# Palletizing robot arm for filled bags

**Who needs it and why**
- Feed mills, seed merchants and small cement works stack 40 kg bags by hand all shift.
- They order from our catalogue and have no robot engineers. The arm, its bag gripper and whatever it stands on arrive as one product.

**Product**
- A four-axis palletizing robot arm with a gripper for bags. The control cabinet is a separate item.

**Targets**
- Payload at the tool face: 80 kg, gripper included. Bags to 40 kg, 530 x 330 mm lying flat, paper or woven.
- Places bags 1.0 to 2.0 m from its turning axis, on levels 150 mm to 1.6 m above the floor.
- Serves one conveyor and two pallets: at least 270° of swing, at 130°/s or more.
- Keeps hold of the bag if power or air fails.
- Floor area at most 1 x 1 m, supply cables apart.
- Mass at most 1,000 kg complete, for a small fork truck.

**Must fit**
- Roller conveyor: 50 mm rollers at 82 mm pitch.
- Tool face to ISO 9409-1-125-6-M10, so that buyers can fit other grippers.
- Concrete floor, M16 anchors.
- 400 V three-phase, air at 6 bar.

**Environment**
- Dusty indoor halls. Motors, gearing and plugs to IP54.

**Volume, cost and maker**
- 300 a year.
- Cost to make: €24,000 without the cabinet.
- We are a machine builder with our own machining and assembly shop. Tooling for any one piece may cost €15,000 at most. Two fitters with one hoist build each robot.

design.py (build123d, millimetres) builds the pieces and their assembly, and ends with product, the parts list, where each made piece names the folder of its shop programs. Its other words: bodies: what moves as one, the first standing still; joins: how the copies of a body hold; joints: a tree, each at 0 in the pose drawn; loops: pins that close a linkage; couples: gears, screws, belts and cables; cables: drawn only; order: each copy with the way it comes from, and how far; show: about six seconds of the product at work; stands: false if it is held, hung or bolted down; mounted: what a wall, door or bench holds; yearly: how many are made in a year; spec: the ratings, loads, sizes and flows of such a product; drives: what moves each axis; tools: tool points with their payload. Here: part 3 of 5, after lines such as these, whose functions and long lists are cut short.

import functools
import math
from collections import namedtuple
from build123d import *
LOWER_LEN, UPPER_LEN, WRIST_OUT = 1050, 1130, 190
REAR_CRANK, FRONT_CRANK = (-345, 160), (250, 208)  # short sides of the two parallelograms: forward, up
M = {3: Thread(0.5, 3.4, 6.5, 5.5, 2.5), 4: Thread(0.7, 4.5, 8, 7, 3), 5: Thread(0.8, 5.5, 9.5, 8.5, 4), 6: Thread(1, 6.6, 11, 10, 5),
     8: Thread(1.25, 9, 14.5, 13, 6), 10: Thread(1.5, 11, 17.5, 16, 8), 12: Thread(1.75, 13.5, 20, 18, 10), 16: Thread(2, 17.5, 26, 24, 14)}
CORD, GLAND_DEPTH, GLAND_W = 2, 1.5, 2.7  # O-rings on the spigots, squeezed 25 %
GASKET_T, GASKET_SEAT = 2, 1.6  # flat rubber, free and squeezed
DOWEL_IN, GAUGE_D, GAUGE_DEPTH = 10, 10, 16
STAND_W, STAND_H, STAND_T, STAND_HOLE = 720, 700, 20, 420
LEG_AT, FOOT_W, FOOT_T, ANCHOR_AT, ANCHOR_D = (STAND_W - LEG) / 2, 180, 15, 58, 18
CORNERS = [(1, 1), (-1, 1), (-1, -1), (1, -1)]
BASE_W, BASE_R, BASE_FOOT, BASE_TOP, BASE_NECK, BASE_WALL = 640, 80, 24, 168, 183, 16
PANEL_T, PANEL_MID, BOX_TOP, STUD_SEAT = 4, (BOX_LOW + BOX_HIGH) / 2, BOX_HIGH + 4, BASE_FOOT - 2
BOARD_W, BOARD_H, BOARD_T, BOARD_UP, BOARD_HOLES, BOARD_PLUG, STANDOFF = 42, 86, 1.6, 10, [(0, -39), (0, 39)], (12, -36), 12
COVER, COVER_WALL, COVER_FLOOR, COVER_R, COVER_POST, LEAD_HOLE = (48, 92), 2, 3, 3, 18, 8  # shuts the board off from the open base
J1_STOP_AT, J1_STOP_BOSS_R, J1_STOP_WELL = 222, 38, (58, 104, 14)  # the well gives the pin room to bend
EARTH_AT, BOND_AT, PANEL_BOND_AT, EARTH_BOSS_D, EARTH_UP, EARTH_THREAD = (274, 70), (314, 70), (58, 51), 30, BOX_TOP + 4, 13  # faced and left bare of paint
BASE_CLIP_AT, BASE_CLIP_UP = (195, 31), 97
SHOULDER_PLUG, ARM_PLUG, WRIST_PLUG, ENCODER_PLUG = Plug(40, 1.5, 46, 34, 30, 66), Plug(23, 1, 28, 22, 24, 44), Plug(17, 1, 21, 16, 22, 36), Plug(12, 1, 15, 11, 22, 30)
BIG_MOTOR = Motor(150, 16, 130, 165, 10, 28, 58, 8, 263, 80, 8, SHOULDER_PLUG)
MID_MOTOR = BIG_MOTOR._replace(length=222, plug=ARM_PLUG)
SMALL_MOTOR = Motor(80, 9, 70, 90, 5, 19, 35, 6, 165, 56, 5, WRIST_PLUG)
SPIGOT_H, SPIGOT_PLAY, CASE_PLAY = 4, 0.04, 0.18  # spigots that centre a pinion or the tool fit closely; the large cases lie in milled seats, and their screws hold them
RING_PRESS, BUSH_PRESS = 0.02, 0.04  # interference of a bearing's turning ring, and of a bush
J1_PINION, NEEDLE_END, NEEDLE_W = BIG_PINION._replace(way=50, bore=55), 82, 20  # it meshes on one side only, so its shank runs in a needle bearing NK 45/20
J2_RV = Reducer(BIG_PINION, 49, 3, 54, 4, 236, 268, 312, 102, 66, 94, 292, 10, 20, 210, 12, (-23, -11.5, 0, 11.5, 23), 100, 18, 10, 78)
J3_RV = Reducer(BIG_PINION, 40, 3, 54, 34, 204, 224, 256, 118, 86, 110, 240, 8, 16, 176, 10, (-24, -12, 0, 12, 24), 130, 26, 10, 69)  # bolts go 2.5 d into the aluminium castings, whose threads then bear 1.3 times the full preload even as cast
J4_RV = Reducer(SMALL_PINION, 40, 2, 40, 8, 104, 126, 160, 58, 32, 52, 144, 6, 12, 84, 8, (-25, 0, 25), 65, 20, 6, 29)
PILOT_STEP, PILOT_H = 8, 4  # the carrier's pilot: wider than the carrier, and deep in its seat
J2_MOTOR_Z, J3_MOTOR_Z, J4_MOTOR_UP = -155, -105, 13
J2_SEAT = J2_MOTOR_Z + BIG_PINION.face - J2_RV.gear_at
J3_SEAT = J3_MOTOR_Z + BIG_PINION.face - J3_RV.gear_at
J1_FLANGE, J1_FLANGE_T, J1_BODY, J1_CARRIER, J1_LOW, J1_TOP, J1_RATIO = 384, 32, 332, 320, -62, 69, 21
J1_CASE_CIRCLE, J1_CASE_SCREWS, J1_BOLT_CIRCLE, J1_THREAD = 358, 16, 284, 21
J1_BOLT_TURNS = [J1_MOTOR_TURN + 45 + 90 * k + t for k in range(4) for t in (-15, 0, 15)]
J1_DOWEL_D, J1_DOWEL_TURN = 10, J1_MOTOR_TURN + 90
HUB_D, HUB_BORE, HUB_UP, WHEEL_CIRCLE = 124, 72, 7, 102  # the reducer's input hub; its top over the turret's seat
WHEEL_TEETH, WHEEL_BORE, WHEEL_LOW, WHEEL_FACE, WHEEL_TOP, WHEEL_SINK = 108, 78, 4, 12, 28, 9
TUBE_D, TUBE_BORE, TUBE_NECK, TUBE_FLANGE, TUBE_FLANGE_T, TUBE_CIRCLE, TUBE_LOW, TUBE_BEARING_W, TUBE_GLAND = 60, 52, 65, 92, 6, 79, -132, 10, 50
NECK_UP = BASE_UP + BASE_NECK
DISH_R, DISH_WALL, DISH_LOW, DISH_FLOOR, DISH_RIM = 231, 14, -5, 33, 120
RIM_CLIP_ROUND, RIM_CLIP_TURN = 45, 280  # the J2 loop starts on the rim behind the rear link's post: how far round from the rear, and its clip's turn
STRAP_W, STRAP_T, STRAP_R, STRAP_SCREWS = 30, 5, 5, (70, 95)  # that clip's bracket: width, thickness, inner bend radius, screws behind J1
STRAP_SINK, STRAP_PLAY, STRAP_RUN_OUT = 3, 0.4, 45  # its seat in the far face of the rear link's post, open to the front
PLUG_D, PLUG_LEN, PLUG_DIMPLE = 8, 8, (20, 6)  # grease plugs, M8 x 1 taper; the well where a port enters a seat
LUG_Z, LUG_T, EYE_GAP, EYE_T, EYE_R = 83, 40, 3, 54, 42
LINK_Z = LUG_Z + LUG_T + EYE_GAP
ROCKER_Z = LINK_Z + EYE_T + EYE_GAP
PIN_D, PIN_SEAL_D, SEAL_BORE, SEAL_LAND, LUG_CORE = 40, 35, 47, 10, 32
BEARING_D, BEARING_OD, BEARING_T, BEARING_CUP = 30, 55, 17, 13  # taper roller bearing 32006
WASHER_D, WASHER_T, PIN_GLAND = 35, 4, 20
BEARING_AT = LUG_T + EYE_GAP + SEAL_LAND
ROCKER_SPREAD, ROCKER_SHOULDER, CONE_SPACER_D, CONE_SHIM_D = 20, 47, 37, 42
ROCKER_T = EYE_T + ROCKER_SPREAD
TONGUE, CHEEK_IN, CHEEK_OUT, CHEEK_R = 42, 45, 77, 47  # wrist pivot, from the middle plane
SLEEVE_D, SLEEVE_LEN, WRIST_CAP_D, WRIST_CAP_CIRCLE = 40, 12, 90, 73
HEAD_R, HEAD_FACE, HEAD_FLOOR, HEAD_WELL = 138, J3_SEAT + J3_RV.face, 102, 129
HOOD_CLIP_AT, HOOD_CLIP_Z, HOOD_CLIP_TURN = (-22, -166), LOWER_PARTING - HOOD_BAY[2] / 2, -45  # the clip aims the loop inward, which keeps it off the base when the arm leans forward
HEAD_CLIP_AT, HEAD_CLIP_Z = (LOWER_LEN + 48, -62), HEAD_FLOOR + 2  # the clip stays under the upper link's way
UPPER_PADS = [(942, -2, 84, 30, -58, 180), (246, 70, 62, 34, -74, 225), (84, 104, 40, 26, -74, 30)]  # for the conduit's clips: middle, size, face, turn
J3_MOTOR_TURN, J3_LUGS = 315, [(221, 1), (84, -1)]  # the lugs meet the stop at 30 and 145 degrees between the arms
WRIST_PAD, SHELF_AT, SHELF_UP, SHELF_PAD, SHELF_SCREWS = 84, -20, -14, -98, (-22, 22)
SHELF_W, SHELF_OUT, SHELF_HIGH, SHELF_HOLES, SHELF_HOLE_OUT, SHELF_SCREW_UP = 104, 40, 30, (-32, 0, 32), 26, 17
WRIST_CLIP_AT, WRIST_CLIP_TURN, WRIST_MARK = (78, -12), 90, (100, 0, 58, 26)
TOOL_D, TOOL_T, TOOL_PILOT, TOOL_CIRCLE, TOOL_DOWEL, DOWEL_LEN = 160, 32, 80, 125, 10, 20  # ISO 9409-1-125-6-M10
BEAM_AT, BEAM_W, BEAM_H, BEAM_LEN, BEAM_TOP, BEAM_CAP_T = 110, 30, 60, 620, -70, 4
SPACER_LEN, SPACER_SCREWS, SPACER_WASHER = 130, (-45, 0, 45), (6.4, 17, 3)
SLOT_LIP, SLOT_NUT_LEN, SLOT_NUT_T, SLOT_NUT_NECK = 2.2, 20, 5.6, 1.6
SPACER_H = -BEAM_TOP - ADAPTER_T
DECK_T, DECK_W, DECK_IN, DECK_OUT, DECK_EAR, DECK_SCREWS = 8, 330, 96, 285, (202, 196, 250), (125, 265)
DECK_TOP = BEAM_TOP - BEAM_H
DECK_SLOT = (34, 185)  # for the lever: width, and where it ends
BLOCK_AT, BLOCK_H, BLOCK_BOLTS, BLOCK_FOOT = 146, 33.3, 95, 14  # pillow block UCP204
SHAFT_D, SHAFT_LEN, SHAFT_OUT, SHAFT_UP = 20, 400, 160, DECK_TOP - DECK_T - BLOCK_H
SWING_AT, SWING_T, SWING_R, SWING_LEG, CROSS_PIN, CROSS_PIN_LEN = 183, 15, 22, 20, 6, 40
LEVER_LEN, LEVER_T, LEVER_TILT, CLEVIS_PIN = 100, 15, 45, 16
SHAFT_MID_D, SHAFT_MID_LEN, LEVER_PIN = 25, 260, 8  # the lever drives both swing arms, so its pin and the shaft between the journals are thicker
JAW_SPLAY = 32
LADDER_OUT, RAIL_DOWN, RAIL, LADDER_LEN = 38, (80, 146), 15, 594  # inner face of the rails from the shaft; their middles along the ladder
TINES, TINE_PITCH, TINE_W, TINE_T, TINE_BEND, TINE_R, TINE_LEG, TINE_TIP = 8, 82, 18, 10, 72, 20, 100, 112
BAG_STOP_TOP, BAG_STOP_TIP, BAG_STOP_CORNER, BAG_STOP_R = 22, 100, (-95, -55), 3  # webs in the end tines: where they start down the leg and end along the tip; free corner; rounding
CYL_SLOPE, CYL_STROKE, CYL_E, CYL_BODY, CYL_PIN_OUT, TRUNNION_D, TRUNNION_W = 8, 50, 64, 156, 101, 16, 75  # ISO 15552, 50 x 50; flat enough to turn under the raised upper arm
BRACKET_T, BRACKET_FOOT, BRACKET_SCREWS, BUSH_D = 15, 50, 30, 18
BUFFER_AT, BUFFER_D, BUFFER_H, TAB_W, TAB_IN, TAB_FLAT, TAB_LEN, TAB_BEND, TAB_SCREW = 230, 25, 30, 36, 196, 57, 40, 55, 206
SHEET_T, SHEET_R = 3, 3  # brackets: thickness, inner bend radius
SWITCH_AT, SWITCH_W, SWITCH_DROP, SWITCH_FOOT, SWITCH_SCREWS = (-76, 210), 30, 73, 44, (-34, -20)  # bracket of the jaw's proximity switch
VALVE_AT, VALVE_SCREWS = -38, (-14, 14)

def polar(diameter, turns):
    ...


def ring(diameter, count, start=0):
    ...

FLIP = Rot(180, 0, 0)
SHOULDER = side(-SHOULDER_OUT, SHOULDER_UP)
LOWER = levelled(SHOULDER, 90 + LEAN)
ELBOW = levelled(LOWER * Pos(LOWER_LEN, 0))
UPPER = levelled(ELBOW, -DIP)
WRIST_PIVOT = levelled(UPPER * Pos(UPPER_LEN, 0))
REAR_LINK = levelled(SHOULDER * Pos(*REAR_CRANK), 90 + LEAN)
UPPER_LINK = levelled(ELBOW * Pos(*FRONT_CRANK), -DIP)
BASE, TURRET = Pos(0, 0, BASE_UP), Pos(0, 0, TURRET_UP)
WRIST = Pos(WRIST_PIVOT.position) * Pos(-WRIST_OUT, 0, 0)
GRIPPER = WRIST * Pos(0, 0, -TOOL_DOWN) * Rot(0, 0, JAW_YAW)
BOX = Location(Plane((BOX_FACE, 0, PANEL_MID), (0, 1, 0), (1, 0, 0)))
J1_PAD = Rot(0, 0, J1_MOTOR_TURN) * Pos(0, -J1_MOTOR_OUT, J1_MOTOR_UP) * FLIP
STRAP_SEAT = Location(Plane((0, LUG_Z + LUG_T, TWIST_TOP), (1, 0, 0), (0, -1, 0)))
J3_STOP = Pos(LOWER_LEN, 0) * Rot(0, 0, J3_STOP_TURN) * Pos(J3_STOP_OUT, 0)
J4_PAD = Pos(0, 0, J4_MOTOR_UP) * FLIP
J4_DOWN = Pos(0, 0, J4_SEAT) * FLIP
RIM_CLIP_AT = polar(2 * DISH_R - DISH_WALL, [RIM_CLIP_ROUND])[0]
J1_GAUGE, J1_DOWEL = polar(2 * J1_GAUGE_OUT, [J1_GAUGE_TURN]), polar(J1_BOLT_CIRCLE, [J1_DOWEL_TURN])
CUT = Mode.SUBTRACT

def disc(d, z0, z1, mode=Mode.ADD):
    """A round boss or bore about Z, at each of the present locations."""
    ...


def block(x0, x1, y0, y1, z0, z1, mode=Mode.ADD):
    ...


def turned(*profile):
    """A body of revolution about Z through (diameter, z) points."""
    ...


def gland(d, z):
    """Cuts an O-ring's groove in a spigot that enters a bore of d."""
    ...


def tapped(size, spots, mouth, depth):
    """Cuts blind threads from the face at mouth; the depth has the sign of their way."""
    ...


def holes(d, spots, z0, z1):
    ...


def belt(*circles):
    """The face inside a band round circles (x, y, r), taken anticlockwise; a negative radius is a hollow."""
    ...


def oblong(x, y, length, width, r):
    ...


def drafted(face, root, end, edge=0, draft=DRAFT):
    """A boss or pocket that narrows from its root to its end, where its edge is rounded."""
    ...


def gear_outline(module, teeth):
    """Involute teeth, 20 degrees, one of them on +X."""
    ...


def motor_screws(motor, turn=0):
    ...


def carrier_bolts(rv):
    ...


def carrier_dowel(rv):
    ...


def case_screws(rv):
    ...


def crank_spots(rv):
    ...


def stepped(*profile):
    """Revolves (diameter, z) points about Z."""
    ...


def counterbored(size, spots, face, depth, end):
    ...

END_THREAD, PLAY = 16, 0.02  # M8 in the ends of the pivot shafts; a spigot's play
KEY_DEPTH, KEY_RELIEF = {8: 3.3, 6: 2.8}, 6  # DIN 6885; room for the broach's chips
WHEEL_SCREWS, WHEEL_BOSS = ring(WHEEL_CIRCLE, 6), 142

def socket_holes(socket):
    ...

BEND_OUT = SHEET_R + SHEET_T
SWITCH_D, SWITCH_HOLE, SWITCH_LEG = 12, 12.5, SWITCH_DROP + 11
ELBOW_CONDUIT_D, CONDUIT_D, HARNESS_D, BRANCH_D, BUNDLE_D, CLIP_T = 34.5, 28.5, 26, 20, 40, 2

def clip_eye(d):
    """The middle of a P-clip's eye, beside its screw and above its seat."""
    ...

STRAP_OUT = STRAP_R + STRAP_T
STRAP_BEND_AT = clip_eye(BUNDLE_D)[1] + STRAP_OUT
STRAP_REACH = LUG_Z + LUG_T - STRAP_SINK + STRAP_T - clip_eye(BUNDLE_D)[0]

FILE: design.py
VALVE_UP, VALVE_THREAD = 22, 10


def make_spacer_block():
    with BuildPart() as spacer:
        block(-BEAM_W / 2, BEAM_W / 2, -SPACER_LEN / 2, SPACER_LEN / 2, 0, SPACER_H)
        holes(M[6].clear, [(0, y) for y in SPACER_SCREWS], 0, SPACER_H)
        with Locations(Location(Plane.YZ)):
            tapped(4, [(VALVE_AT + y, VALVE_UP) for y in VALVE_SCREWS], -BEAM_W / 2, VALVE_THREAD)
    return spacer.part


BEAM_CORE, BEAM_CORES = 6.8, [(0, -BEAM_H / 4), (0, BEAM_H / 4)]
DECK_NUTS = sorted(s * y for s in (-1, 1) for y in DECK_SCREWS)


def beam_outline():
    """Aluminium profile 30 x 60 with six 8 mm T-slots."""
    side_of_slot = [(4.1, 0), (4.1, SLOT_LIP), (8.25, SLOT_LIP), (8.25, 4.75), (4, 9)]
    slot = [(-u, v) for u, v in side_of_slot] + side_of_slot[::-1]
    points = []
    for turn, half, reach, mids in ((0, BEAM_W / 2, BEAM_H / 2, [0]), (90, BEAM_H / 2, BEAM_W / 2, [-BEAM_H / 4, BEAM_H / 4])):
        run = [(1 - half, 0), *((mid + u, v) for mid in mids for u, v in slot), (half - 1, 0)]
        points += [(u, v - reach) if turn == 0 else (reach - v, u) for u, v in run]
    return points + [(-u, -v) for u, v in points]


def make_beam():
    with BuildPart() as beam:
        with BuildSketch():
            Polygon(*beam_outline(), align=None)
            with Locations(*BEAM_CORES):
                Circle(BEAM_CORE / 2, mode=CUT)
        extrude(amount=BEAM_LEN / 2, both=True)
    return beam.part


def across(spots):
    return [(s * x, y) for s in (-1, 1) for x, y in spots]


LEVER_TIP = (SHAFT_OUT - LEVER_LEN * math.sin(math.radians(LEVER_TILT)), SHAFT_UP + LEVER_LEN * math.cos(math.radians(LEVER_TILT)))
CYL_OUT, TRUNNION_Z = CYL_STROKE - 1, 12  # the rod as drawn; the trunnion in front of the cylinder's face
ROD_LINE = Pos(0, *LEVER_TIP) * Rot(90 + CYL_SLOPE, 0, 0)
CYLINDER = ROD_LINE * Pos(0, 0, -CYL_PIN_OUT - CYL_OUT)
TRUNNION = (CYLINDER * Pos(0, 0, TRUNNION_Z)).position
BRACKET_AT, BRACKET_H = (TRUNNION_W + BRACKET_T) / 2 + 0.5, TRUNNION.Z - DECK_TOP
DECK_BEAM_HOLES = across([(BEAM_AT, y) for y in DECK_SCREWS])
DECK_BLOCK_HOLES = across([(BLOCK_AT, SHAFT_OUT + s * BLOCK_BOLTS / 2) for s in (-1, 1)])
DECK_BRACKET_HOLES = across([(BRACKET_AT, TRUNNION.Y + s * BRACKET_SCREWS / 2) for s in (-1, 1)])
DECK_TAB_THREADS = across([(SWING_AT, TAB_SCREW), (SWING_AT, BUFFER_AT)])
DECK_SWITCH_THREADS = [(SWITCH_AT[0], SWITCH_AT[1] + y) for y in SWITCH_SCREWS]


def make_deck_plate():
    with BuildPart() as deck:
        with BuildSketch() as outline:
            with Locations((0, (DECK_IN + DECK_OUT) / 2)):
                Rectangle(DECK_W, DECK_OUT - DECK_IN)
            with Locations((0, (DECK_EAR[1] + DECK_EAR[2]) / 2)):
                Rectangle(2 * DECK_EAR[0], DECK_EAR[2] - DECK_EAR[1])
            Rectangle(DECK_SLOT[0], 2 * DECK_SLOT[1], mode=CUT)
            fillet(outline.vertices(), 4)
        extrude(amount=DECK_T)
        for d, spots in ((M[10].clear, DECK_BLOCK_HOLES), (M[6].clear, DECK_BEAM_HOLES + DECK_BRACKET_HOLES), (6, DECK_TAB_THREADS), (5, DECK_SWITCH_THREADS)):
            holes(d, spots, 0, DECK_T)
    return deck.part


BRACKET_THREAD = 15

def make_trunnion_bracket():
    with BuildPart() as bracket:
        extrude(belt((-BRACKET_FOOT / 2 + 2, 2, 2), (BRACKET_FOOT / 2 - 2, 2, 2), (0, BRACKET_H, 17)), BRACKET_T, dir=(0, 0, 1))
        holes(BUSH_D, [(0, BRACKET_H)], 0, BRACKET_T)
        with Locations(Location(Plane.ZX)):
            tapped(6, [(BRACKET_T / 2, s * BRACKET_SCREWS / 2) for s in (-1, 1)], 0, BRACKET_THREAD)
    return bracket.part


SHAFT_PINS, SHAFT_PLAY, SHAFT_CHAMFER = (-SWING_AT, SWING_AT), 0.02, 1


def make_jaw_shaft():
    with BuildPart() as shaft:
        disc(SHAFT_D - SHAFT_PLAY, -SHAFT_LEN / 2, SHAFT_LEN / 2)
        disc(SHAFT_MID_D - SHAFT_PLAY, -SHAFT_MID_LEN / 2, SHAFT_MID_LEN / 2)
        chamfer([edge for edge in shaft.edges().filter_by(GeomType.CIRCLE) if not edge.is_interior], SHAFT_CHAMFER)
        with Locations(Location(Plane.YZ)):
            holes(CROSS_PIN, [(0, z) for z in SHAFT_PINS], -SHAFT_D, SHAFT_D)
            disc(LEVER_PIN, -SHAFT_MID_D, SHAFT_MID_D, CUT)
    return shaft.part


def on_ladder(out, down):
    """A point of the open jaw, outward and up from its shaft."""
    return tuple(Vector(out, -down).rotate(Axis.Z, JAW_SPLAY))[:2]


def hub_plate(outline, thickness, bore, pin):
    """A plate that is pinned on the jaw's shaft; the pin lies along X."""
    extrude(Pos(0, 0, -thickness / 2) * outline, thickness, dir=(0, 0, 1))
    disc(bore, -thickness, thickness, CUT)
    with Locations(Location(Plane.YZ)):
        disc(pin, -2 * SWING_R, 2 * SWING_R, CUT)


PIN_TURN = 70  # the cross pins, from level
SWING_IN, SWING_OUT = LADDER_OUT + RAIL, LADDER_OUT + RAIL + SWING_LEG
SWING_LEG_FRAME = Rot(0, 0, JAW_SPLAY - PIN_TURN) * Location(Plane.YZ)


def swing_outline():
    end, top = RAIL_DOWN[1] + 11, (SWING_OUT - 8) * math.tan(math.radians(JAW_SPLAY)) + 8 / math.cos(math.radians(JAW_SPLAY))
    return Rot(0, 0, -PIN_TURN) * belt((0, 0, SWING_R), (*on_ladder(SWING_IN - 12, RAIL_DOWN[0] - 12), -12), (*on_ladder(SWING_IN + 3, end - 3), 3),
                                       (*on_ladder(SWING_OUT - 3, end - 3), 3), (*on_ladder(SWING_OUT - 8, top), 8), (56, 20, -20))


def make_swing_arm():
    with BuildPart() as arm:
        hub_plate(swing_outline(), SWING_T, SHAFT_D, CROSS_PIN)
        with Locations(SWING_LEG_FRAME):
            holes(M[6].clear, [(-down, 0) for down in RAIL_DOWN], SWING_IN - 1, SWING_OUT + 1)
    return arm.part


LEVER_EYE = polar(2 * LEVER_LEN, [90 + LEVER_TILT - PIN_TURN])[0]


def lever_outline():
    """Waisted, so that it swings clear of the clevis's root."""
    return Rot(0, 0, 90 + LEVER_TILT - PIN_TURN) * belt((0, 0, SWING_R - 2), (62, -132, -120), (LEVER_LEN, 0, 14), (62, 132, -120))


def make_jaw_lever():
    with BuildPart() as lever:
        hub_plate(lever_outline(), LEVER_T, SHAFT_MID_D, LEVER_PIN)
        holes(CLEVIS_PIN, [LEVER_EYE], -LEVER_T, LEVER_T)
    return lever.part


def make_ladder_rail():
    with BuildPart() as rail:
        Box(LADDER_LEN, RAIL, RAIL)
        with Locations(Location(Plane.XZ)):
            holes(6, across([(SWING_AT, 0)]), -RAIL, RAIL)
    return rail.part


def make_tine():
    with BuildPart() as tine:
        with BuildSketch(Plane.YZ.offset(-TINE_W / 2)):
            with BuildLine():
                leg = Line((0, 0), (0, -TINE_LEG))
                knee = JernArc(leg @ 1, leg % 1, TINE_R, -TINE_BEND)
                PolarLine(knee @ 1, TINE_TIP, -90 - TINE_BEND)
            trace(line_width=TINE_T)
        extrude(amount=TINE_W, dir=(1, 0, 0))
    return tine.part


def make_bag_stop():
    """A web in the corner of an end tine, in the tine's own frame; it leaves the bend free."""
    r = BAG_STOP_R
    on_leg = lambda down: (-TINE_T / 2 - r, -down, r)
    on_tip = lambda out: (*tuple(Vector(-TINE_R, -TINE_LEG) + Vector(TINE_R - TINE_T / 2 - r, -out).rotate(Axis.Z, -TINE_BEND))[:2], r)
    outline = belt(on_leg(TINE_LEG - r), on_leg(BAG_STOP_TOP), (*BAG_STOP_CORNER, r), on_tip(BAG_STOP_TIP), on_tip(r))
    with BuildPart() as stop:
        add(Solid.extrude(Plane.YZ.offset(-SHEET_T / 2) * outline, (SHEET_T, 0, 0)))
    return stop.part


# ================================================================ bought units
def octagon(across_flats, z0, z1):
    with BuildSketch(Plane.XY.offset(z0)) as face:
        RegularPolygon(across_flats / 2, 8, major_radius=False, rotation=22.5)
        fillet(face.vertices(), across_flats / 30)
    extrude(face.sketch, z1 - z0)


def motor_depths(m):
    """Behind the flange: the end of the housing, of the rotor's drum, and the brake's two faces."""
    k = m.flange / 150
    end = 28 * k - m.length
    return end, end + 62 * k, end + 56 * k, end + 12 * k


def motor_sockets(m):
    """Power and brake, then encoder; Z points out of the housing."""
    end = motor_depths(m)[0]
    spots = [(-16, end + 26), (19, end + 26)] if m is SMALL_MOTOR else [(-16, end + 68), (20, end + 28)]
    return [(plug, Location(Plane((2 - m.flange / 2, y, z), (0, 1, 0), (-1, 0, 0)))) for plug, (y, z) in zip((m.plug, ENCODER_PLUG), spots)]


SOCKET_H = 9


def motor_housing(m):
    end, drum, _, _ = motor_depths(m)
    k = m.flange / 150
    with BuildPart() as housing:
        with BuildSketch():
            RectangleRounded(m.flange, m.flange, 12 * k)
        extrude(amount=-m.plate)
        disc(m.spigot - SPIGOT_PLAY, 0, SPIGOT_H)
        with BuildSketch(Plane.XY.offset(-m.plate)) as body:
            Rectangle(m.flange - 4, m.flange - 4)
            with Locations(*[(sx * m.flange / 2, sy * m.flange / 2) for sx, sy in CORNERS]):  # grooves over the flange's screws
                RectangleRounded(52 * k, 52 * k, 12 * k, mode=CUT)
            fillet([v for v in body.vertices() if max(abs(v.X), abs(v.Y)) > m.flange / 2 - 3], 4 * k)
        extrude(amount=end + 14 * k + m.plate)
        octagon(m.flange - 4, end, end + 14 * k)
        with Locations(*polar(m.flange + 2 * k, [45 * n + 22.5 for n in range(8)])):  # tie bolts of the end shield
            disc(11 * k, end - 3 * k, end + 14 * k)
        for plug, socket in motor_sockets(m):
            with Locations(socket):
                disc(plug.thread, -8, SOCKET_H)
        disc(m.shaft + 0.1, end, SPIGOT_H, CUT)
        disc(0.6 * m.flange + 1, drum - 0.1, -m.plate - 9.9, CUT)
        disc(0.8 * m.flange, end, drum - 4 * k, CUT)
        holes(M[m.screw].clear, motor_screws(m), -m.plate, 0)
    return housing.part


DRAW_THREAD = {8: 27, 5: 17}


def motor_rotor(m):
    end, drum, _, _ = motor_depths(m)
    with BuildPart() as rotor:
        stepped((0, end - 8), (m.shaft, end - 8), (m.shaft, drum), (0.6 * m.flange, drum), (0.6 * m.flange, -m.plate - 10), (m.shaft, -m.plate - 10), (m.shaft, m.reach - 1), (m.shaft - 2, m.reach), (0, m.reach))
        block(0, m.shaft / 2 + KEY_DEPTH[m.key] - 0.3, -m.key / 2, m.key / 2, 10, m.reach - KEY_RELIEF - 1)
        disc(m.draw, m.reach - DRAW_THREAD[m.draw], m.reach, CUT)
    return rotor.part


def motor_brake(m):
    _, _, front, back = motor_depths(m)
    third = (front - back) / 3
    with BuildPart() as brake:  # coil body, friction disc, end plate
        stepped((m.shaft + 1, back), (0.8 * m.flange, back), (0.8 * m.flange, front - third), (0.66 * m.flange, front - third), (0.66 * m.flange, front - third / 2), (0.76 * m.flange, front - third / 2), (0.76 * m.flange, front), (m.shaft + 1, front))
    return brake.part


def motor_encoder(m):
    end = motor_depths(m)[0]
    with BuildPart() as encoder:
        disc(m.cap - 14, 3 - m.length, end - 1)
        disc(m.shaft + 0.2, end - 8.2, end, CUT)
    return encoder.part


def motor_cover(m):
    end, k = motor_depths(m)[0], m.flange / 150
    with BuildPart() as cover:
        octagon(0.87 * m.flange, end - 6 * k, end)
        disc(m.cap, -m.length, end - 1)
        fillet(cover.edges().group_by(Axis.Z)[0], 6 * k)
        with Locations(*ring(0.76 * m.flange, 8, 22.5)):
            disc(7 * k, end - 8 * k, end - 1)
        disc(m.cap - 8, 3 - m.length, end, CUT)
    return cover.part


def motor_plug(p):
    top = p.up + p.barrel / 2 + 1
    with BuildPart() as plug:
        stepped((p.thread, 0), (p.nut, 0), (p.nut, 11), (p.nut - 3, 12), (p.nut - 3, top - 3), (p.nut - 7, top), (0, top), (0, SOCKET_H), (p.thread, SOCKET_H))
        with Locations(Pos(0, 0, p.up) * Rot(0, 90, 0)):
            add(turned((0, 0), (p.barrel, 0), (p.barrel, p.out - 14), (p.barrel + 2, p.out - 14), (p.barrel + 2, p.out - 3), (p.barrel - 1, p.out), (0, p.out)))
    return plug.part


PILOT_GLAND, CASE_GLAND = 2.15, 3.5  # the O-rings, from the carrier's face and from the case's


def reducer_carrier(rv):
    """The fixed part: its face is z = 0, and the first stage lies in its pockets."""
    p, lip = rv.pinion, rv.carrier + PILOT_STEP - SPIGOT_PLAY
    gear_end, shaft = rv.gear_at + p.end - p.face, crank_sizes(rv)[0]
    with BuildPart() as carrier:
        stepped((0, 0), (lip - 1, 0), (lip, 0.5), (lip, 5.5), (rv.carrier, 5.5), (rv.carrier, rv.length - 10), (lip, rv.length - 10), (lip, rv.length - 2), (0, rv.length - 2))
        gland(rv.carrier + PILOT_STEP, PILOT_GLAND)
        disc(p.module * (p.teeth + 2) + 10, 0, gear_end + 12, CUT)
        with Locations(*crank_spots(rv)):
            disc(p.module * (rv.teeth + 2) + 3, 0, gear_end + 0.2, CUT)
            disc(shaft + 0.1, 0, rv.length - 7.8, CUT)
            disc(shaft + 8, crank_sizes(rv)[1] - 0.1, crank_sizes(rv)[2] + 0.1, CUT)
        counterbored(rv.bolt, carrier_bolts(rv), rv.length - 2, rv.length - 2 - rv.bolt_len + rv.bolt_in, 0)
        holes(rv.dowel, carrier_dowel(rv), 0, DOWEL_IN + 2)
    return carrier.part


def crank_sizes(rv):
    """The crankshaft's diameter, and where its two eccentrics start and end."""
    gear_end = rv.gear_at + rv.pinion.end - rv.pinion.face
    return 14 * rv.pinion.module, gear_end + 12, rv.length - 16


def reducer_crank(rv):
    p, (shaft, first, last) = rv.pinion, crank_sizes(rv)
    with BuildPart() as crank:
        extrude(Pos(0, 0, rv.gear_at + 1) * gear_outline(p.module, rv.teeth), p.end - p.face - 2, dir=(0, 0, 1))
        disc(shaft, rv.gear_at + 1, rv.length - 8)
        for throw, z0, z1 in ((1, first, (first + last) / 2), (-1, (first + last) / 2, last)):
            with Locations((throw, 0)):
                disc(shaft + 5, z0, z1)
    return crank.part


def case_thread(rv):
    return min(rv.face - rv.back - 3, 2.2 * rv.screw)


def reducer_case(rv):
    """The turning part, with the ring of pins and the main bearings."""
    bore, lip, spigot = rv.carrier + 0.2, rv.carrier + PILOT_STEP + 0.4, rv.body - (SPIGOT_PLAY if rv is J4_RV else CASE_PLAY)
    with BuildPart() as case:
        stepped((bore, 5.7), (rv.body, 5.7), (rv.body, rv.back), (rv.flange - 2, rv.back), (rv.flange, rv.back + 1), (rv.flange, rv.face), (spigot, rv.face), (spigot, rv.length - 0.5),
                (spigot - 1, rv.length), (lip, rv.length), (lip, rv.length - 10.2), (bore, rv.length - 10.2))
        gland(rv.body, rv.face + CASE_GLAND)
        holes(rv.screw, case_screws(rv), rv.face - case_thread(rv), rv.face)
    return case.part


J1_BOLT_LEN, J1_BOLT_IN, J1_CORE, HUB_BODY, HUB_THREAD, TUBE_SEAL = 120, 18, 312, 120, 18, (TUBE_D, 80, 8)


def make_j1_case():
    with BuildPart() as case:
        stepped((J1_CORE + 0.2, J1_LOW + 6), (J1_BODY - 2, J1_LOW + 6), (J1_BODY - CASE_PLAY, J1_LOW + 7), (J1_BODY - CASE_PLAY, 0), (J1_FLANGE, 0), (J1_FLANGE, J1_FLANGE_T - 1), (J1_FLANGE - 2, J1_FLANGE_T),
                (J1_BODY, J1_FLANGE_T), (J1_BODY, J1_TOP - 9), (J1_CORE + 0.2, J1_TOP - 9))
        holes(M[12].clear, ring(J1_CASE_CIRCLE, J1_CASE_SCREWS), 0, J1_FLANGE_T)
    return case.part


def make_j1_carrier():
    spigot = J1_CARRIER - SPIGOT_PLAY
    with BuildPart() as carrier:
        stepped((TUBE_SEAL[1], J1_LOW), (J1_CARRIER, J1_LOW), (J1_CARRIER, J1_LOW + 5.8), (J1_CORE, J1_LOW + 5.8), (J1_CORE, J1_TOP - 8.8), (spigot, J1_TOP - 8.8), (spigot, J1_TOP - 0.5), (spigot - 1, J1_TOP),
                (HUB_BODY + 0.1, J1_TOP), (HUB_BODY + 0.1, J1_LOW + 24.1), (HUB_BODY + 12, J1_LOW + 24.1), (HUB_BODY + 12, J1_LOW + 13.9), (TUBE_D + 6, J1_LOW + 13.9), (TUBE_D + 6, J1_LOW + 10), (TUBE_SEAL[1], J1_LOW + 10))
        gland(J1_CARRIER, J1_TOP - PILOT_GLAND)
        counterbored(12, polar(J1_BOLT_CIRCLE, J1_BOLT_TURNS), J1_LOW, J1_TOP - J1_LOW - J1_BOLT_LEN + J1_BOLT_IN, J1_TOP)
        holes(J1_DOWEL_D, J1_DOWEL, J1_TOP - DOWEL_IN, J1_TOP)
    return carrier.part


def make_j1_input_hub():
    top = J1_TOP + HUB_UP
    with BuildPart() as hub:
        stepped((HUB_BORE, J1_LOW + 14), (HUB_BODY + 10, J1_LOW + 14), (HUB_BODY + 10, J1_LOW + 24), (HUB_BODY, J1_LOW + 24), (HUB_BODY, J1_TOP + 0.5), (HUB_D - 2 * PLAY, J1_TOP + 0.5), (HUB_D - 2 * PLAY, top), (HUB_BORE, top))
        holes(8, WHEEL_SCREWS, top - HUB_THREAD, top)
    return hub.part


def make_bearing_cup():
    """Taper roller bearing 32006: the outer ring's back is z = 0."""
    with BuildPart() as cup:
        stepped((44.2, 0), (BEARING_OD - 1, 0), (BEARING_OD, 0.5), (BEARING_OD, BEARING_CUP), (51.6, BEARING_CUP))
    return cup.part


def make_bearing_cone():
    with BuildPart() as cone:  # inner ring, with its rollers and cage as one ring
        stepped((BEARING_D, 0.5), (BEARING_D + 1, 0), (35.5, 0), (35.5, 2), (45.25, 2), (51.5, BEARING_CUP), (43, BEARING_CUP + 1), (43, BEARING_T), (BEARING_D + 1, BEARING_T), (BEARING_D, BEARING_T - 0.5))
    return cone.part


def make_tube_bearing_outer():
    with BuildPart() as outer:
        stepped((72.4, 0), (WHEEL_BORE, 0), (WHEEL_BORE, TUBE_BEARING_W), (72.4, TUBE_BEARING_W), (72.4, 8), (74, 5), (72.4, 2))
    return outer.part


def make_tube_bearing_inner():
    with BuildPart() as inner:  # with its balls and cage as one ring
        stepped((TUBE_D, 0), (65.5, 0), (65.5, 2.2), (72.4, 2.2), (73.9, 5), (72.4, 7.8), (65.5, 7.8), (65.5, TUBE_BEARING_W), (TUBE_D, TUBE_BEARING_W))
    return inner.part


def make_needle_bearing():
    """Outer ring, with its needles and cage as one ring; they run on the pinion's ground shank."""
    d, bore = J1_PINION.bore + RING_PRESS, J1_PINION.shank + 0.03
    with BuildPart() as bearing:
        stepped((bore + 1, 0), (d - 1, 0), (d, 0.5), (d, NEEDLE_W - 0.5), (d - 1, NEEDLE_W), (bore + 1, NEEDLE_W), (bore, NEEDLE_W - 3), (bore, 3))
    return bearing.part


LINER_BORE, LINER_NOSE, LINER_IN = 46, 6, 14


def make_tube_liner():
    """Its collar lies under z = 0, and is rounded into the bore."""
    with BuildPart() as liner:
        stepped((LINER_BORE, -LINER_NOSE), (LINER_BORE + 2 * LINER_NOSE, -LINER_NOSE), (LINER_BORE + 2 * LINER_NOSE, 0), (TUBE_BORE + 0.08, 0), (TUBE_BORE + 0.08, LINER_IN - 1), (TUBE_BORE - 1, LINER_IN), (LINER_BORE + 3, LINER_IN), (LINER_BORE, LINER_IN - 6))
        fillet(liner.edges().group_by(Axis.Z)[0].filter_by(GeomType.CIRCLE).sort_by(SortBy.RADIUS)[0], LINER_NOSE - 1)
    return liner.part


def lip_seal(shaft, bore, width):
    lip, bore = 0.977 * shaft, bore + 0.25  # stretched by the shaft; DIN 3760's allowance for the press fit
    with BuildPart() as seal:
        stepped((shaft + 1, 0), (bore, 0), (bore, width), (bore - 3, width), (bore - 3, 1.5), (shaft + 4, 1.5), (shaft + 4, width - 1), (lip, width - 1), (lip, width - 2))
    return seal.part


def o_ring(bore):
    with BuildPart() as seal:
        Torus(bore / 2 - GLAND_DEPTH + CORD / 2, CORD / 2)
    return seal.part


def hexagon(across_flats, z0, z1, mode=Mode.ADD):
    with BuildSketch(Plane.XY.offset(z0)) as face:
        RegularPolygon(across_flats / 2, 6, major_radius=False)
    extrude(face.sketch, z1 - z0, mode=mode)


@functools.cache
def cap_screw(size, length):
    with BuildPart() as screw:
        stepped((0, -length), (size - 1.2, -length), (size, 0.6 - length), (size, 0), (M[size].head, 0), (M[size].head, 0.9 * size), (M[size].head - 0.2 * size, size), (0, size))
        hexagon(M[size].key, 0.45 * size, size, CUT)
    return screw.part


def button_screw(length):
    with BuildPart() as screw:
        stepped((0, -length), (6.8, -length), (8, 0.6 - length), (8, 0), (14, 0), (14, 0.7), (12.6, 1.8), (6, 4.4), (0, 4.4))
        hexagon(5, 1.6, 4.4, CUT)
    return screw.part


NUTS = {10: (16, 8.4), 12: (17, 4), 14: (17, 4), 16: (24, 14.8)}  # across flats, height; 12 and 14 are panel nuts


def nut(size):
    across_flats, height = NUTS[size]
    with BuildPart() as part:
        hexagon(across_flats, 0, height)
        disc(size, 0, height, CUT)
    return part.part


def washer(bore, outside, thickness):
    with BuildPart() as part:
        stepped((bore, 0), (outside, 0), (outside, thickness), (bore, thickness))
    return part.part


def round_pin(d, z0, z1):
    with BuildPart() as pin:
        disc(d, z0, z1)
        chamfer(pin.edges().filter_by(GeomType.CIRCLE), 0.6)
    return pin.part


SPRING_PINS = {6: (1.2, 1.3, 0.72), 8: (1.5, 1.8, 1)}  # ISO 8752: wall, chamfer, slot as fitted; 6.7 and 8.8 across when free


def make_spring_pin(d):
    wall, lead, slot = SPRING_PINS[d]
    with BuildPart() as pin:
        with Locations((0, 0, -CROSS_PIN_LEN / 2)):
            Cylinder(d / 2, CROSS_PIN_LEN)
            chamfer(pin.edges().filter_by(GeomType.CIRCLE), lead, 0.5 * wall)
            Cylinder(d / 2 - wall, CROSS_PIN_LEN, mode=CUT)
        with Locations((0, -d / 2, -CROSS_PIN_LEN / 2)):
            Box(slot, d, CROSS_PIN_LEN, mode=CUT)
    return pin.part


def make_slot_nut():
    """Its shoulders lie on z = 0, under the slot's lips; the slot runs along Y."""
    half = [(3.9, SLOT_NUT_NECK), (3.9, 0), (7.75, 0), (7.75, -2.4), (4.5, -SLOT_NUT_T)]
    with BuildPart() as part:
        with BuildSketch(Plane.XZ):
            Polygon(*half[::-1], *[(-x, z) for x, z in half], align=None)
        extrude(amount=SLOT_NUT_LEN / 2, both=True)
        disc(6, -SLOT_NUT_T, SLOT_NUT_NECK, CUT)
    return part.part


TERMINAL_T, SERRATED_T = 1, 0.8
TERMINALS = {8: (15, 20, 5.6), 5: (10, 15, 5)}  # by screw: ring, end of the barrel, barrel


def ring_terminal(size):
    ring_d, end, barrel = TERMINALS[size]
    with BuildPart() as terminal:
        disc(ring_d, 0, TERMINAL_T)
        block(0, end - 6, -2, 2, 0, TERMINAL_T)
        with Locations(Pos(end, 0, barrel / 2) * Rot(0, -90, 0)):
            disc(barrel, 0, 7)
        disc(size + 0.4, 0, TERMINAL_T, CUT)
    return terminal.part


def make_grease_plug():
    with BuildPart() as plug:
        stepped((0, -PLUG_LEN), (PLUG_D - 1, -PLUG_LEN), (PLUG_D, 0.5 - PLUG_LEN), (PLUG_D, 0), (0, 0))
        hexagon(4, -4, 0, CUT)
    return plug.part


BUFFER_STUD = DECK_T + SHEET_T


def stud_buffer(d, height, size, stud):
    with BuildPart() as part:
        stepped((0, -stud), (size, -stud), (size, 0), (d, 0), (d, height - 2), (d - 4, height), (0, height))
    return part.part


STANDOFF_STUD, STANDOFF_THREAD = 5, 7


def standoff(height):
    with BuildPart() as part:
        hexagon(5.5, 0, height)
        disc(3, -STANDOFF_STUD, 0)
        disc(3, height - STANDOFF_THREAD, height, CUT)
    return part.part


def make_lead_grommet():
    """As sold, before the lead pierces its skin. Its head lies on z = 0; the shank is 0.8 over its hole."""
    with BuildPart() as part:
        stepped((0, 0), (3, 0), (3, -5), (LEAD_HOLE - 0.5, -5), (LEAD_HOLE + 0.8, -3.5), (LEAD_HOLE + 0.8, 0), (12, 0), (12, 1.5), (0, 1.5))
    return part.part


HOOD_H = 78


def base_connector(socket):
    """Heavy-duty connector: housing, locking lever, hood and gland."""
    with BuildPart() as part:
        add(drafted(belt(*oblong(0, 0, *socket.flange, 4)), 0, 4, draft=0.5))
        add(drafted(belt(*oblong(0, 0, socket.flange[0], socket.hood, 6)), 4, 56, 6, 2))
        for s in (-1, 1):
            block(s * 19, s * 24, 10 - socket.hood / 2, socket.hood / 2 - 10, 12, 26)
        stepped((0, 55), (34, 55), (34, 64), (30, 66), (30, HOOD_H - 4), (25, HOOD_H), (0, HOOD_H))
        with BuildSketch():
            Rectangle(*(size - 2 for size in socket.cut))
        extrude(amount=-22)
        holes(M[4].clear, socket_holes(socket), 0, 4)
    return part.part


def connector_gasket(socket):
    with BuildPart() as gasket:
        with BuildSketch():
            RectangleRounded(*socket.flange, 4)
            RectangleRounded(*socket.cut, 3, mode=CUT)
        extrude(amount=GASKET_T)
        holes(M[4].clear, socket_holes(socket), 0, GASKET_T)
    return gasket.part


BULKHEAD_D, BULKHEAD_LEN = 14, 14


def bulkhead(d, height):
    with BuildPart() as part:
        hexagon(17, 0, 5)
        stepped((0, -BULKHEAD_LEN - 4), (12, -BULKHEAD_LEN - 4), (12, -BULKHEAD_LEN), (BULKHEAD_D, -BULKHEAD_LEN), (BULKHEAD_D, 4), (d, 4), (d, height - 4), (d - 4, height), (0, height))
    return part.part


def p_clip(d):
    off, _ = clip_eye(d)
    with BuildPart() as clip:
        with BuildSketch(Plane.YZ):
            with Locations((off / 2 - 4, CLIP_T / 2)):
                Rectangle(off + 8, CLIP_T)
            with Locations(clip_eye(d)):
                Circle(d / 2 + CLIP_T)
                Circle(d / 2, mode=CUT)
        extrude(amount=7.5, both=True)
        disc(M[6].clear, 0, CLIP_T, CUT)
    return clip.part


def make_beam_cap():
    with BuildPart() as cap:
        with BuildSketch():
            RectangleRounded(BEAM_W, BEAM_H, 2)
        extrude(amount=BEAM_CAP_T)
        with Locations(*BEAM_CORES):
            disc(BEAM_CORE + 0.08, -8, 0)
    return cap.part


def make_block_housing():
    """Pillow block UCP204: the shaft is Z, the foot lies on y = BLOCK_H."""
    with BuildPart() as housing:
        block(-63.5, 63.5, BLOCK_H - BLOCK_FOOT, BLOCK_H, -19, 19)
        fillet(housing.edges().filter_by(Axis.Y), 11)
        extrude(Pos(0, 0, -11) * belt((0, 0, 31.7), (32, 26, 3), (-32, 26, 3)), 22, dir=(0, 0, 1))
        disc(28.3, -20, 20, CUT)
        disc(40, -6.1, 6.1, CUT)
        for s in (-1, 1):
            disc(47, s * 8.5, s * 20, CUT)
        with Locations(Location(Plane.XZ)):
            holes(13, across([(BLOCK_BOLTS / 2, 0)]), -BLOCK_H, 0)
    return housing.part


SET_SCREW = Pos(0, 0, 14.5) * Rot(90, 0, 0) * Pos(0, 0, (SHAFT_D - SHAFT_PLAY) / 2 + 6)


def make_block_ring():
    with BuildPart() as inner:
        stepped((SHAFT_D, -12.7), (28.2, -12.7), (28.2, -6), (39.9, -6), (39.9, 6), (28.2, 6), (28.2, 18.3), (SHAFT_D, 18.3))
        with Locations(SET_SCREW):
            disc(6, -8, 0, CUT)
    return inner.part


def set_screw(size, length):
    with BuildPart() as screw:
        stepped((0, -length), (size - 2, -length), (size, 1 - length), (size, 0), (0, 0))
        hexagon(size / 2, -length / 2, 0, CUT)
    return screw.part


CYL_CAP, CYL_BORE, CYL_ROD, CYL_SPIGOT, CYL_SCREWS, PORT_D, PORT_DEPTH, PIVOT_PLAY = 32, 50, 20, 40, 46.5, 13.16, 9, 0.06  # ports G1/4
CYL_PORTS = [Pos(-CYL_E / 2, 0, z) * Rot(0, -90, 0) for z in (-CYL_CAP / 2 - 2, CYL_CAP / 2 - CYL_BODY)]  # in the side, clear of the upper arm
CYL_LOCK, CYL_REED = Pos(CYL_E / 2, 0, CYL_CAP / 2 - CYL_BODY) * Rot(0, 90, 0), Pos(1 - CYL_E / 2, 9, CYL_CAP + 8 - CYL_BODY)
CLEVIS_W, CLEVIS_LEN, CLIP_GROOVE, E_CLIP_D, E_CLIP_T = 32, 64, 12, 23, 1.3


def make_cylinder_body():
    """With its front trunnion, the lock in its rear cap, and the reed switch that reports the shut jaw; the front face is z = 0."""
    with BuildPart() as body:
        for z0, z1 in ((-CYL_BODY, CYL_CAP - CYL_BODY), (-CYL_CAP, 0)):
            block(-CYL_E / 2, CYL_E / 2, -CYL_E / 2, CYL_E / 2, z0, z1)
        fillet(body.edges().filter_by(Axis.Z), 8)
        with BuildSketch(Plane.XY.offset(-CYL_CAP)):
            RectangleRounded(CYL_E - 2, CYL_E - 2, 8)
            with PolarLocations(CYL_E / 2 - 1, 4), Locations((0, -9), (0, 9)):
                Rectangle(5, 3.5, mode=CUT)  # slots for the reed switches
        extrude(amount=2 * CYL_CAP - CYL_BODY)
        block(-TRUNNION_W / 2, TRUNNION_W / 2, -CYL_E / 2 + 2, CYL_E / 2 - 2, 0, 2 * TRUNNION_Z)
        with Locations(Pos(0, 0, TRUNNION_Z) * Location(Plane.YZ)):
            disc(TRUNNION_D - PIVOT_PLAY, -TRUNNION_W / 2 - 16, TRUNNION_W / 2 + 16)
        with Locations(CYL_LOCK):
            stepped((0, 0), (28, 0), (28, 7), (24, 9), (0, 9))
        with Locations(CYL_REED):
            block(-3, 3, -2.5, 2.5, 0, 28)
        disc(CYL_SPIGOT + 10, -CYL_BODY, 5 - CYL_BODY, CUT)
        disc(CYL_SPIGOT, -CYL_BODY - 4, 5 - CYL_BODY)
        holes(11, [(sx * CYL_SCREWS / 2, sy * CYL_SCREWS / 2) for sx, sy in CORNERS], -CYL_BODY, 5 - CYL_BODY)
        disc(CYL_BORE, CYL_CAP - CYL_BODY, -CYL_CAP, CUT)
        disc(CYL_ROD + 0.1, -CYL_CAP, 2 * TRUNNION_Z, CUT)
        with Locations(*CYL_PORTS):
            disc(PORT_D, -PORT_DEPTH, 0, CUT)
    return body.part


def make_cylinder_rod():
    """Piston, rod and clevis (DIN 71752 G 16 x 32), drawn in."""
    half = CLEVIS_W / 2
    with BuildPart() as rod:
        disc(CYL_BORE - 0.1, CYL_CAP - CYL_BODY + 0.05, -CYL_CAP - CYL_STROKE - 0.05)
        disc(CYL_ROD, -CYL_CAP - CYL_STROKE - 1, CYL_PIN_OUT - CLEVIS_LEN + 1)
        block(-half, half, -half, half, CYL_PIN_OUT - CLEVIS_LEN, CYL_PIN_OUT + 19)
        block(-CLEVIS_PIN / 2, CLEVIS_PIN / 2, -half, half, CYL_PIN_OUT - CLEVIS_LEN / 2, CYL_PIN_OUT + 19, CUT)
        with Locations(Pos(0, 0, CYL_PIN_OUT) * Location(Plane.YZ)):
            disc(CLEVIS_PIN, -half, half, CUT)
    return rod.part


E_CLIP_AT = CLEVIS_W / 2 + 0.2


def make_clevis_pin():
    d, half, groove_end = CLEVIS_PIN - PIVOT_PLAY, CLEVIS_W / 2, E_CLIP_AT + E_CLIP_T + 0.05
    with BuildPart() as pin:
        stepped((0, -half - 3), (22, -half - 3), (22, -half), (d, -half), (d, E_CLIP_AT), (CLIP_GROOVE, E_CLIP_AT), (CLIP_GROOVE, groove_end), (d, groove_end), (d, half + 4), (d - 2, half + 5), (0, half + 5))
    return pin.part


def make_e_clip():
    with BuildPart() as clip:
        stepped((CLIP_GROOVE, 0), (E_CLIP_D, 0), (E_CLIP_D, E_CLIP_T), (CLIP_GROOVE, E_CLIP_T))
        block(-5.1, 5.1, -E_CLIP_D, 0, 0, E_CLIP_T, CUT)
    return clip.part


def make_flow_control():
    with BuildPart() as part:
        stepped((0, -8), (PORT_D, -8), (PORT_D, 0), (17, 0), (17, 18), (9, 19), (9, 26), (0, 26))
        with Locations(Pos(0, 0, 11) * Rot(0, 90, 0)):
            disc(12, 0, 22)
    return part.part


VALVE_OUT, VALVE_FOOT = 72, 8
VALVE_INLETS = [Pos(0, 20, z) * Rot(-90, 0, 0) for z in (64, 50)]
VALVE_OUTLETS = [Pos(s * 15, y, 30) * Rot(0, s * 90, 0) for s in (-1, 1) for y in (-9, 9)]


def make_solenoid_valve():
    """On its sub-base, which lies on z = 0."""
    with BuildPart() as valve:
        block(-20, 20, -14, 14, 0, VALVE_FOOT)
        block(-9, 9, -14, 14, VALVE_FOOT, 42)
        block(-10, 10, -15, 15, 42, VALVE_OUT)
        with Locations(*VALVE_INLETS):
            disc(12, -8, 0)
        with Locations(*VALVE_OUTLETS):
            disc(9, -8, 0)
        holes(M[4].clear, [(x, 0) for x in VALVE_SCREWS], 0, VALVE_FOOT)
    return valve.part


def make_jaw_switch():
    with BuildPart() as switch:
        stepped((0, -26), (8, -26), (8, -20), (SWITCH_D, -20), (SWITCH_D, 0), (0, 0))
        hexagon(17, 0, 4)
        disc(SWITCH_D, 4, 16)  # set by its nuts to within 5 mm of the open jaw's rail
    return switch.part


# ================================================================ where the pieces stand
def on(body, *places):
    return [(body, place) for place in places]


def spread(frame, spots, z, turn=Location()):
    return [frame * Pos(x, y, z) * turn for x, y in spots]


def each(rows, places):
    """For rows of (body, frame): the places in every frame."""
    return [(body, frame * place) for body, frame in rows for place in places]


def up(z):
    return Pos(0, 0, z)


HERE = Location()
QUARTERS = [Rot(0, 0, 90 * k) for k in range(4)]
PANEL, SQUEEZED = BASE * BOX * up(GASKET_SEAT), (GASKET_SEAT - GASKET_T) / 2
BATTERY_COVER = PANEL * Pos(0, BOARD_UP, -GASKET_SEAT) * FLIP
# passive pivots: the lug, which holds the pin, and the eye, which holds the bearings; the links' four come first, the rocker's last
LUGS = [("turret", SHOULDER * Pos(*REAR_CRANK, LUG_Z)), ("rocker", ELBOW * Pos(*REAR_CRANK, ROCKER_Z + LUG_T) * FLIP), ("rocker", ELBOW * Pos(*FRONT_CRANK, ROCKER_Z + LUG_T) * FLIP),
        ("wrist", WRIST_PIVOT * Pos(*FRONT_CRANK, LUG_Z)), ("lower arm", LOWER * Pos(LOWER_LEN, 0, ROCKER_Z - EYE_GAP - LUG_T))]
EYES = [("rear link", REAR_LINK * up(LINK_Z)), ("rear link", REAR_LINK * Pos(LOWER_LEN, 0, LINK_Z + EYE_T) * FLIP), ("upper link", UPPER_LINK * up(LINK_Z + EYE_T) * FLIP),
        ("upper link", UPPER_LINK * Pos(UPPER_LEN, 0, LINK_Z)), ("rocker", ELBOW * up(ROCKER_Z))]
CHEEKS, TONGUES = on("wrist", WRIST_PIVOT, WRIST_PIVOT * FLIP), on("upper arm", WRIST_PIVOT, WRIST_PIVOT * FLIP)


def face_to_face(z):
    """A link pulls in the middle of its pair of bearings."""
    return [up(z), up(z + 2 * BEARING_T) * FLIP]


def back_to_back(z):
    return [up(z + BEARING_T) * FLIP, up(z + BEARING_T + ROCKER_SPREAD)]


WRIST_BEARING_AT = TONGUE + SLEEVE_LEN + BEARING_T
PIN_ENDS = each(LUGS[:4], [up(BEARING_AT + 2 * BEARING_T)]) + each(LUGS[4:], [up(BEARING_AT + 2 * BEARING_T + ROCKER_SPREAD)]) + each(TONGUES, [up(WRIST_BEARING_AT)])
CAPS = each(EYES[:4], [up(EYE_T)]) + each(EYES[4:], [up(ROCKER_T)])
# motors J1 to J4: the stator's flange, and the rotor with its key where the teeth mesh
ROTORS = [("J1 rotor", TURRET * J1_PAD * Rot(0, 0, -90)), ("J2 rotor", SHOULDER * up(J2_MOTOR_Z)), ("J3 rotor", UPPER * up(J3_MOTOR_Z)), ("J4 rotor", WRIST * J4_PAD)]

STATORS = [("turret", TURRET * J1_PAD * Rot(0, 0, 180)), ("turret", ROTORS[1][1]), ("upper arm", ROTORS[2][1] * Rot(0, 0, J3_MOTOR_TURN)), ("wrist", ROTORS[3][1] * Rot(0, 0, -90))]
MOTORS = [MID_MOTOR, BIG_MOTOR, MID_MOTOR, SMALL_MOTOR]
PLUGS = [(plug, body, frame * socket * Rot(0, 0, turn)) for (body, frame), motor, turn in zip(STATORS, MOTORS, (-90, 180, -90, -90)) for plug, socket in motor_sockets(motor)]
PLUG_NAMES = {SHOULDER_PLUG: "Shoulder plug", ARM_PLUG: "Motor plug", WRIST_PLUG: "Wrist plug", ENCODER_PLUG: "Encoder plug"}
REDUCERS = {"J2": (J2_RV, ("turret", SHOULDER * up(J2_SEAT)), ("lower arm", LOWER * up(J2_SEAT))),
            "J3": (J3_RV, ("upper arm", UPPER * up(J3_SEAT)), ("lower arm", LOWER * Pos(LOWER_LEN, 0, J3_SEAT))),
            "J4": (J4_RV, ("wrist", WRIST * J4_DOWN), ("tool", GRIPPER * up(TOOL_T + J4_RV.face) * FLIP))}
NECK = up(NECK_UP)
WHEEL = TURRET * Rot(0, 0, 180 / WHEEL_TEETH)
PAD_CLIPS = [("upper arm", UPPER * Pos(x, y, face) * FLIP * Rot(0, 0, turn)) for x, y, _, _, face, turn in UPPER_PADS]
STRAP = TURRET * STRAP_SEAT * Pos(STRAP_BEND_AT, 0, STRAP_SINK - STRAP_T) * Rot(0, 0, 90)
CLIPS = {"Bundle clip": (BUNDLE_D, on("frame", BASE * Pos(*BASE_CLIP_AT, BASE_CLIP_UP) * FLIP) + on("turret", STRAP * Pos(0, STRAP_OUT, STRAP_REACH) * Rot(-90, 0, 180))),
         "Harness clip": (HARNESS_D, on("turret", TURRET * Pos(*RIM_CLIP_AT, DISH_RIM) * Rot(0, 0, RIM_CLIP_TURN)) + on("lower arm", LOWER * Pos(*HOOD_CLIP_AT, HOOD_CLIP_Z) * Rot(0, 0, HOOD_CLIP_TURN))),
         "Elbow clip": (ELBOW_CONDUIT_D, on("lower arm", LOWER * Pos(*HEAD_CLIP_AT, HEAD_CLIP_Z) * Rot(0, 0, 180)) + [PAD_CLIPS[1]]),
         "Branch clip": (BRANCH_D, [PAD_CLIPS[2]]),
         "Conduit clip": (CONDUIT_D, [PAD_CLIPS[0]] + on("wrist", WRIST * Pos(WRIST_CLIP_AT[0], SHELF_PAD + 6, WRIST_CLIP_AT[1]) * Rot(90, 0, 0) * Rot(0, 0, WRIST_CLIP_TURN)))}
ALL_CLIPS = [row for _, rows in CLIPS.values() for row in rows]
J1_STOP, ELBOW_STOP = BASE * Pos(J1_STOP_AT, 0, BASE_TOP), LOWER * J3_STOP * up(HEAD_FACE) * FLIP
EARTH = BASE * Pos(*EARTH_AT, EARTH_UP) * Rot(0, 0, 90)
BONDS = on("frame", BASE * Pos(*BOND_AT, EARTH_UP) * Rot(0, 0, 90), PANEL * Pos(*PANEL_BOND_AT, PANEL_T))
O_RINGS = {"J1 carrier O-ring": (J1_CARRIER, on("turret", TURRET * up(-PILOT_GLAND))), "Tube O-ring": (TUBE_NECK, on("turret", TURRET * up(TUBE_GLAND))), "Pin O-ring": (PIN_D, each(LUGS, [up(PIN_GLAND)])),
           **{f"{axis} carrier O-ring": (rv.carrier + PILOT_STEP, each([carrier], [up(PILOT_GLAND)])) for axis, (rv, carrier, _) in REDUCERS.items()},
           **{f"{axis} case O-ring": (rv.body, each([case], [up(rv.face + CASE_GLAND)])) for axis, (rv, _, case) in REDUCERS.items()}}
SHELF = WRIST * Pos(SHELF_AT, SHELF_PAD - BEND_OUT, SHELF_UP)
SHELF_FITTINGS = spread(SHELF, [(x, BEND_OUT - SHELF_HOLE_OUT) for x in SHELF_HOLES], SHEET_T)
# the gripper's two halves
SIDES = ["far", "near"]
HALVES = on("tool", GRIPPER, GRIPPER * Rot(0, 0, 180))
JAWS, CYLINDERS, RODS = ([(f"{name} {what}", frame) for name, (_, frame) in zip(SIDES, HALVES)] for what in ("jaw", "cylinder", "rod"))
DECK = up(DECK_TOP - DECK_T)
SHAFT = Pos(0, SHAFT_OUT, SHAFT_UP) * Location(Plane.YZ)
HUB, LADDER = SHAFT * Rot(0, 0, PIN_TURN), SHAFT * Rot(0, 0, JAW_SPLAY) * Location(Plane((0, 0, 0), (0, 0, 1), (0, 1, 0)))
BARRELS = [(body, frame * CYLINDER * Rot(0, 0, turn)) for (body, frame), turn in zip(CYLINDERS, (0, 180))]  # the ports of both face the valve
BLOCKS = [SHAFT * up(BLOCK_AT), SHAFT * up(-BLOCK_AT) * Rot(0, 180, 0)]
BEAM = Pos(BEAM_AT, 0, BEAM_TOP - BEAM_H / 2) * Rot(90, 0, 0)
BRACKETS = each(HALVES, [Pos(x - BRACKET_T / 2, TRUNNION.Y, DECK_TOP) * Location(Plane.YZ) for x in (-BRACKET_AT, BRACKET_AT)])
CLEVIS = ROD_LINE * Location(Plane.YZ)
SWITCH_BRACKET = Pos(SWITCH_AT[0], SWITCH_AT[1] - BEND_OUT, DECK_TOP - DECK_T) * Rot(0, 180, 0)
SWITCH = SWITCH_BRACKET * Pos(0, BEND_OUT, SWITCH_DROP) * Rot(-90, 0, 0)
VALVE = GRIPPER * Location(Plane((-BEAM_AT - BEAM_W / 2, VALVE_AT, BEAM_TOP + VALVE_UP), (0, -1, 0), (-1, 0, 0)))
UNDER_TAB = DECK_TOP - DECK_T - SHEET_T


def crank_places(axis):
    rv, (_, frame), _ = REDUCERS[axis]
    return [(f"{axis} crank {k + 1}", frame * Pos(spot) * Rot(0, 0, 180 - 180 / rv.teeth)) for k, spot in enumerate(crank_spots(rv))]


def carrier_bolt_places(axis):
    rv, carrier, _ = REDUCERS[axis]
    return each([carrier], spread(HERE, carrier_bolts(rv), rv.bolt_len - rv.bolt_in))


def dowel_places(axis):
    rv, carrier, _ = REDUCERS[axis]
    return each([carrier], spread(HERE, carrier_dowel(rv), -DOWEL_IN))


AT = {
    "Stand top": on("frame", up(STAND_H - STAND_T)),
    "Stand leg": on("frame", *[q * Pos(LEG_AT, LEG_AT, FOOT_T) for q in QUARTERS]),
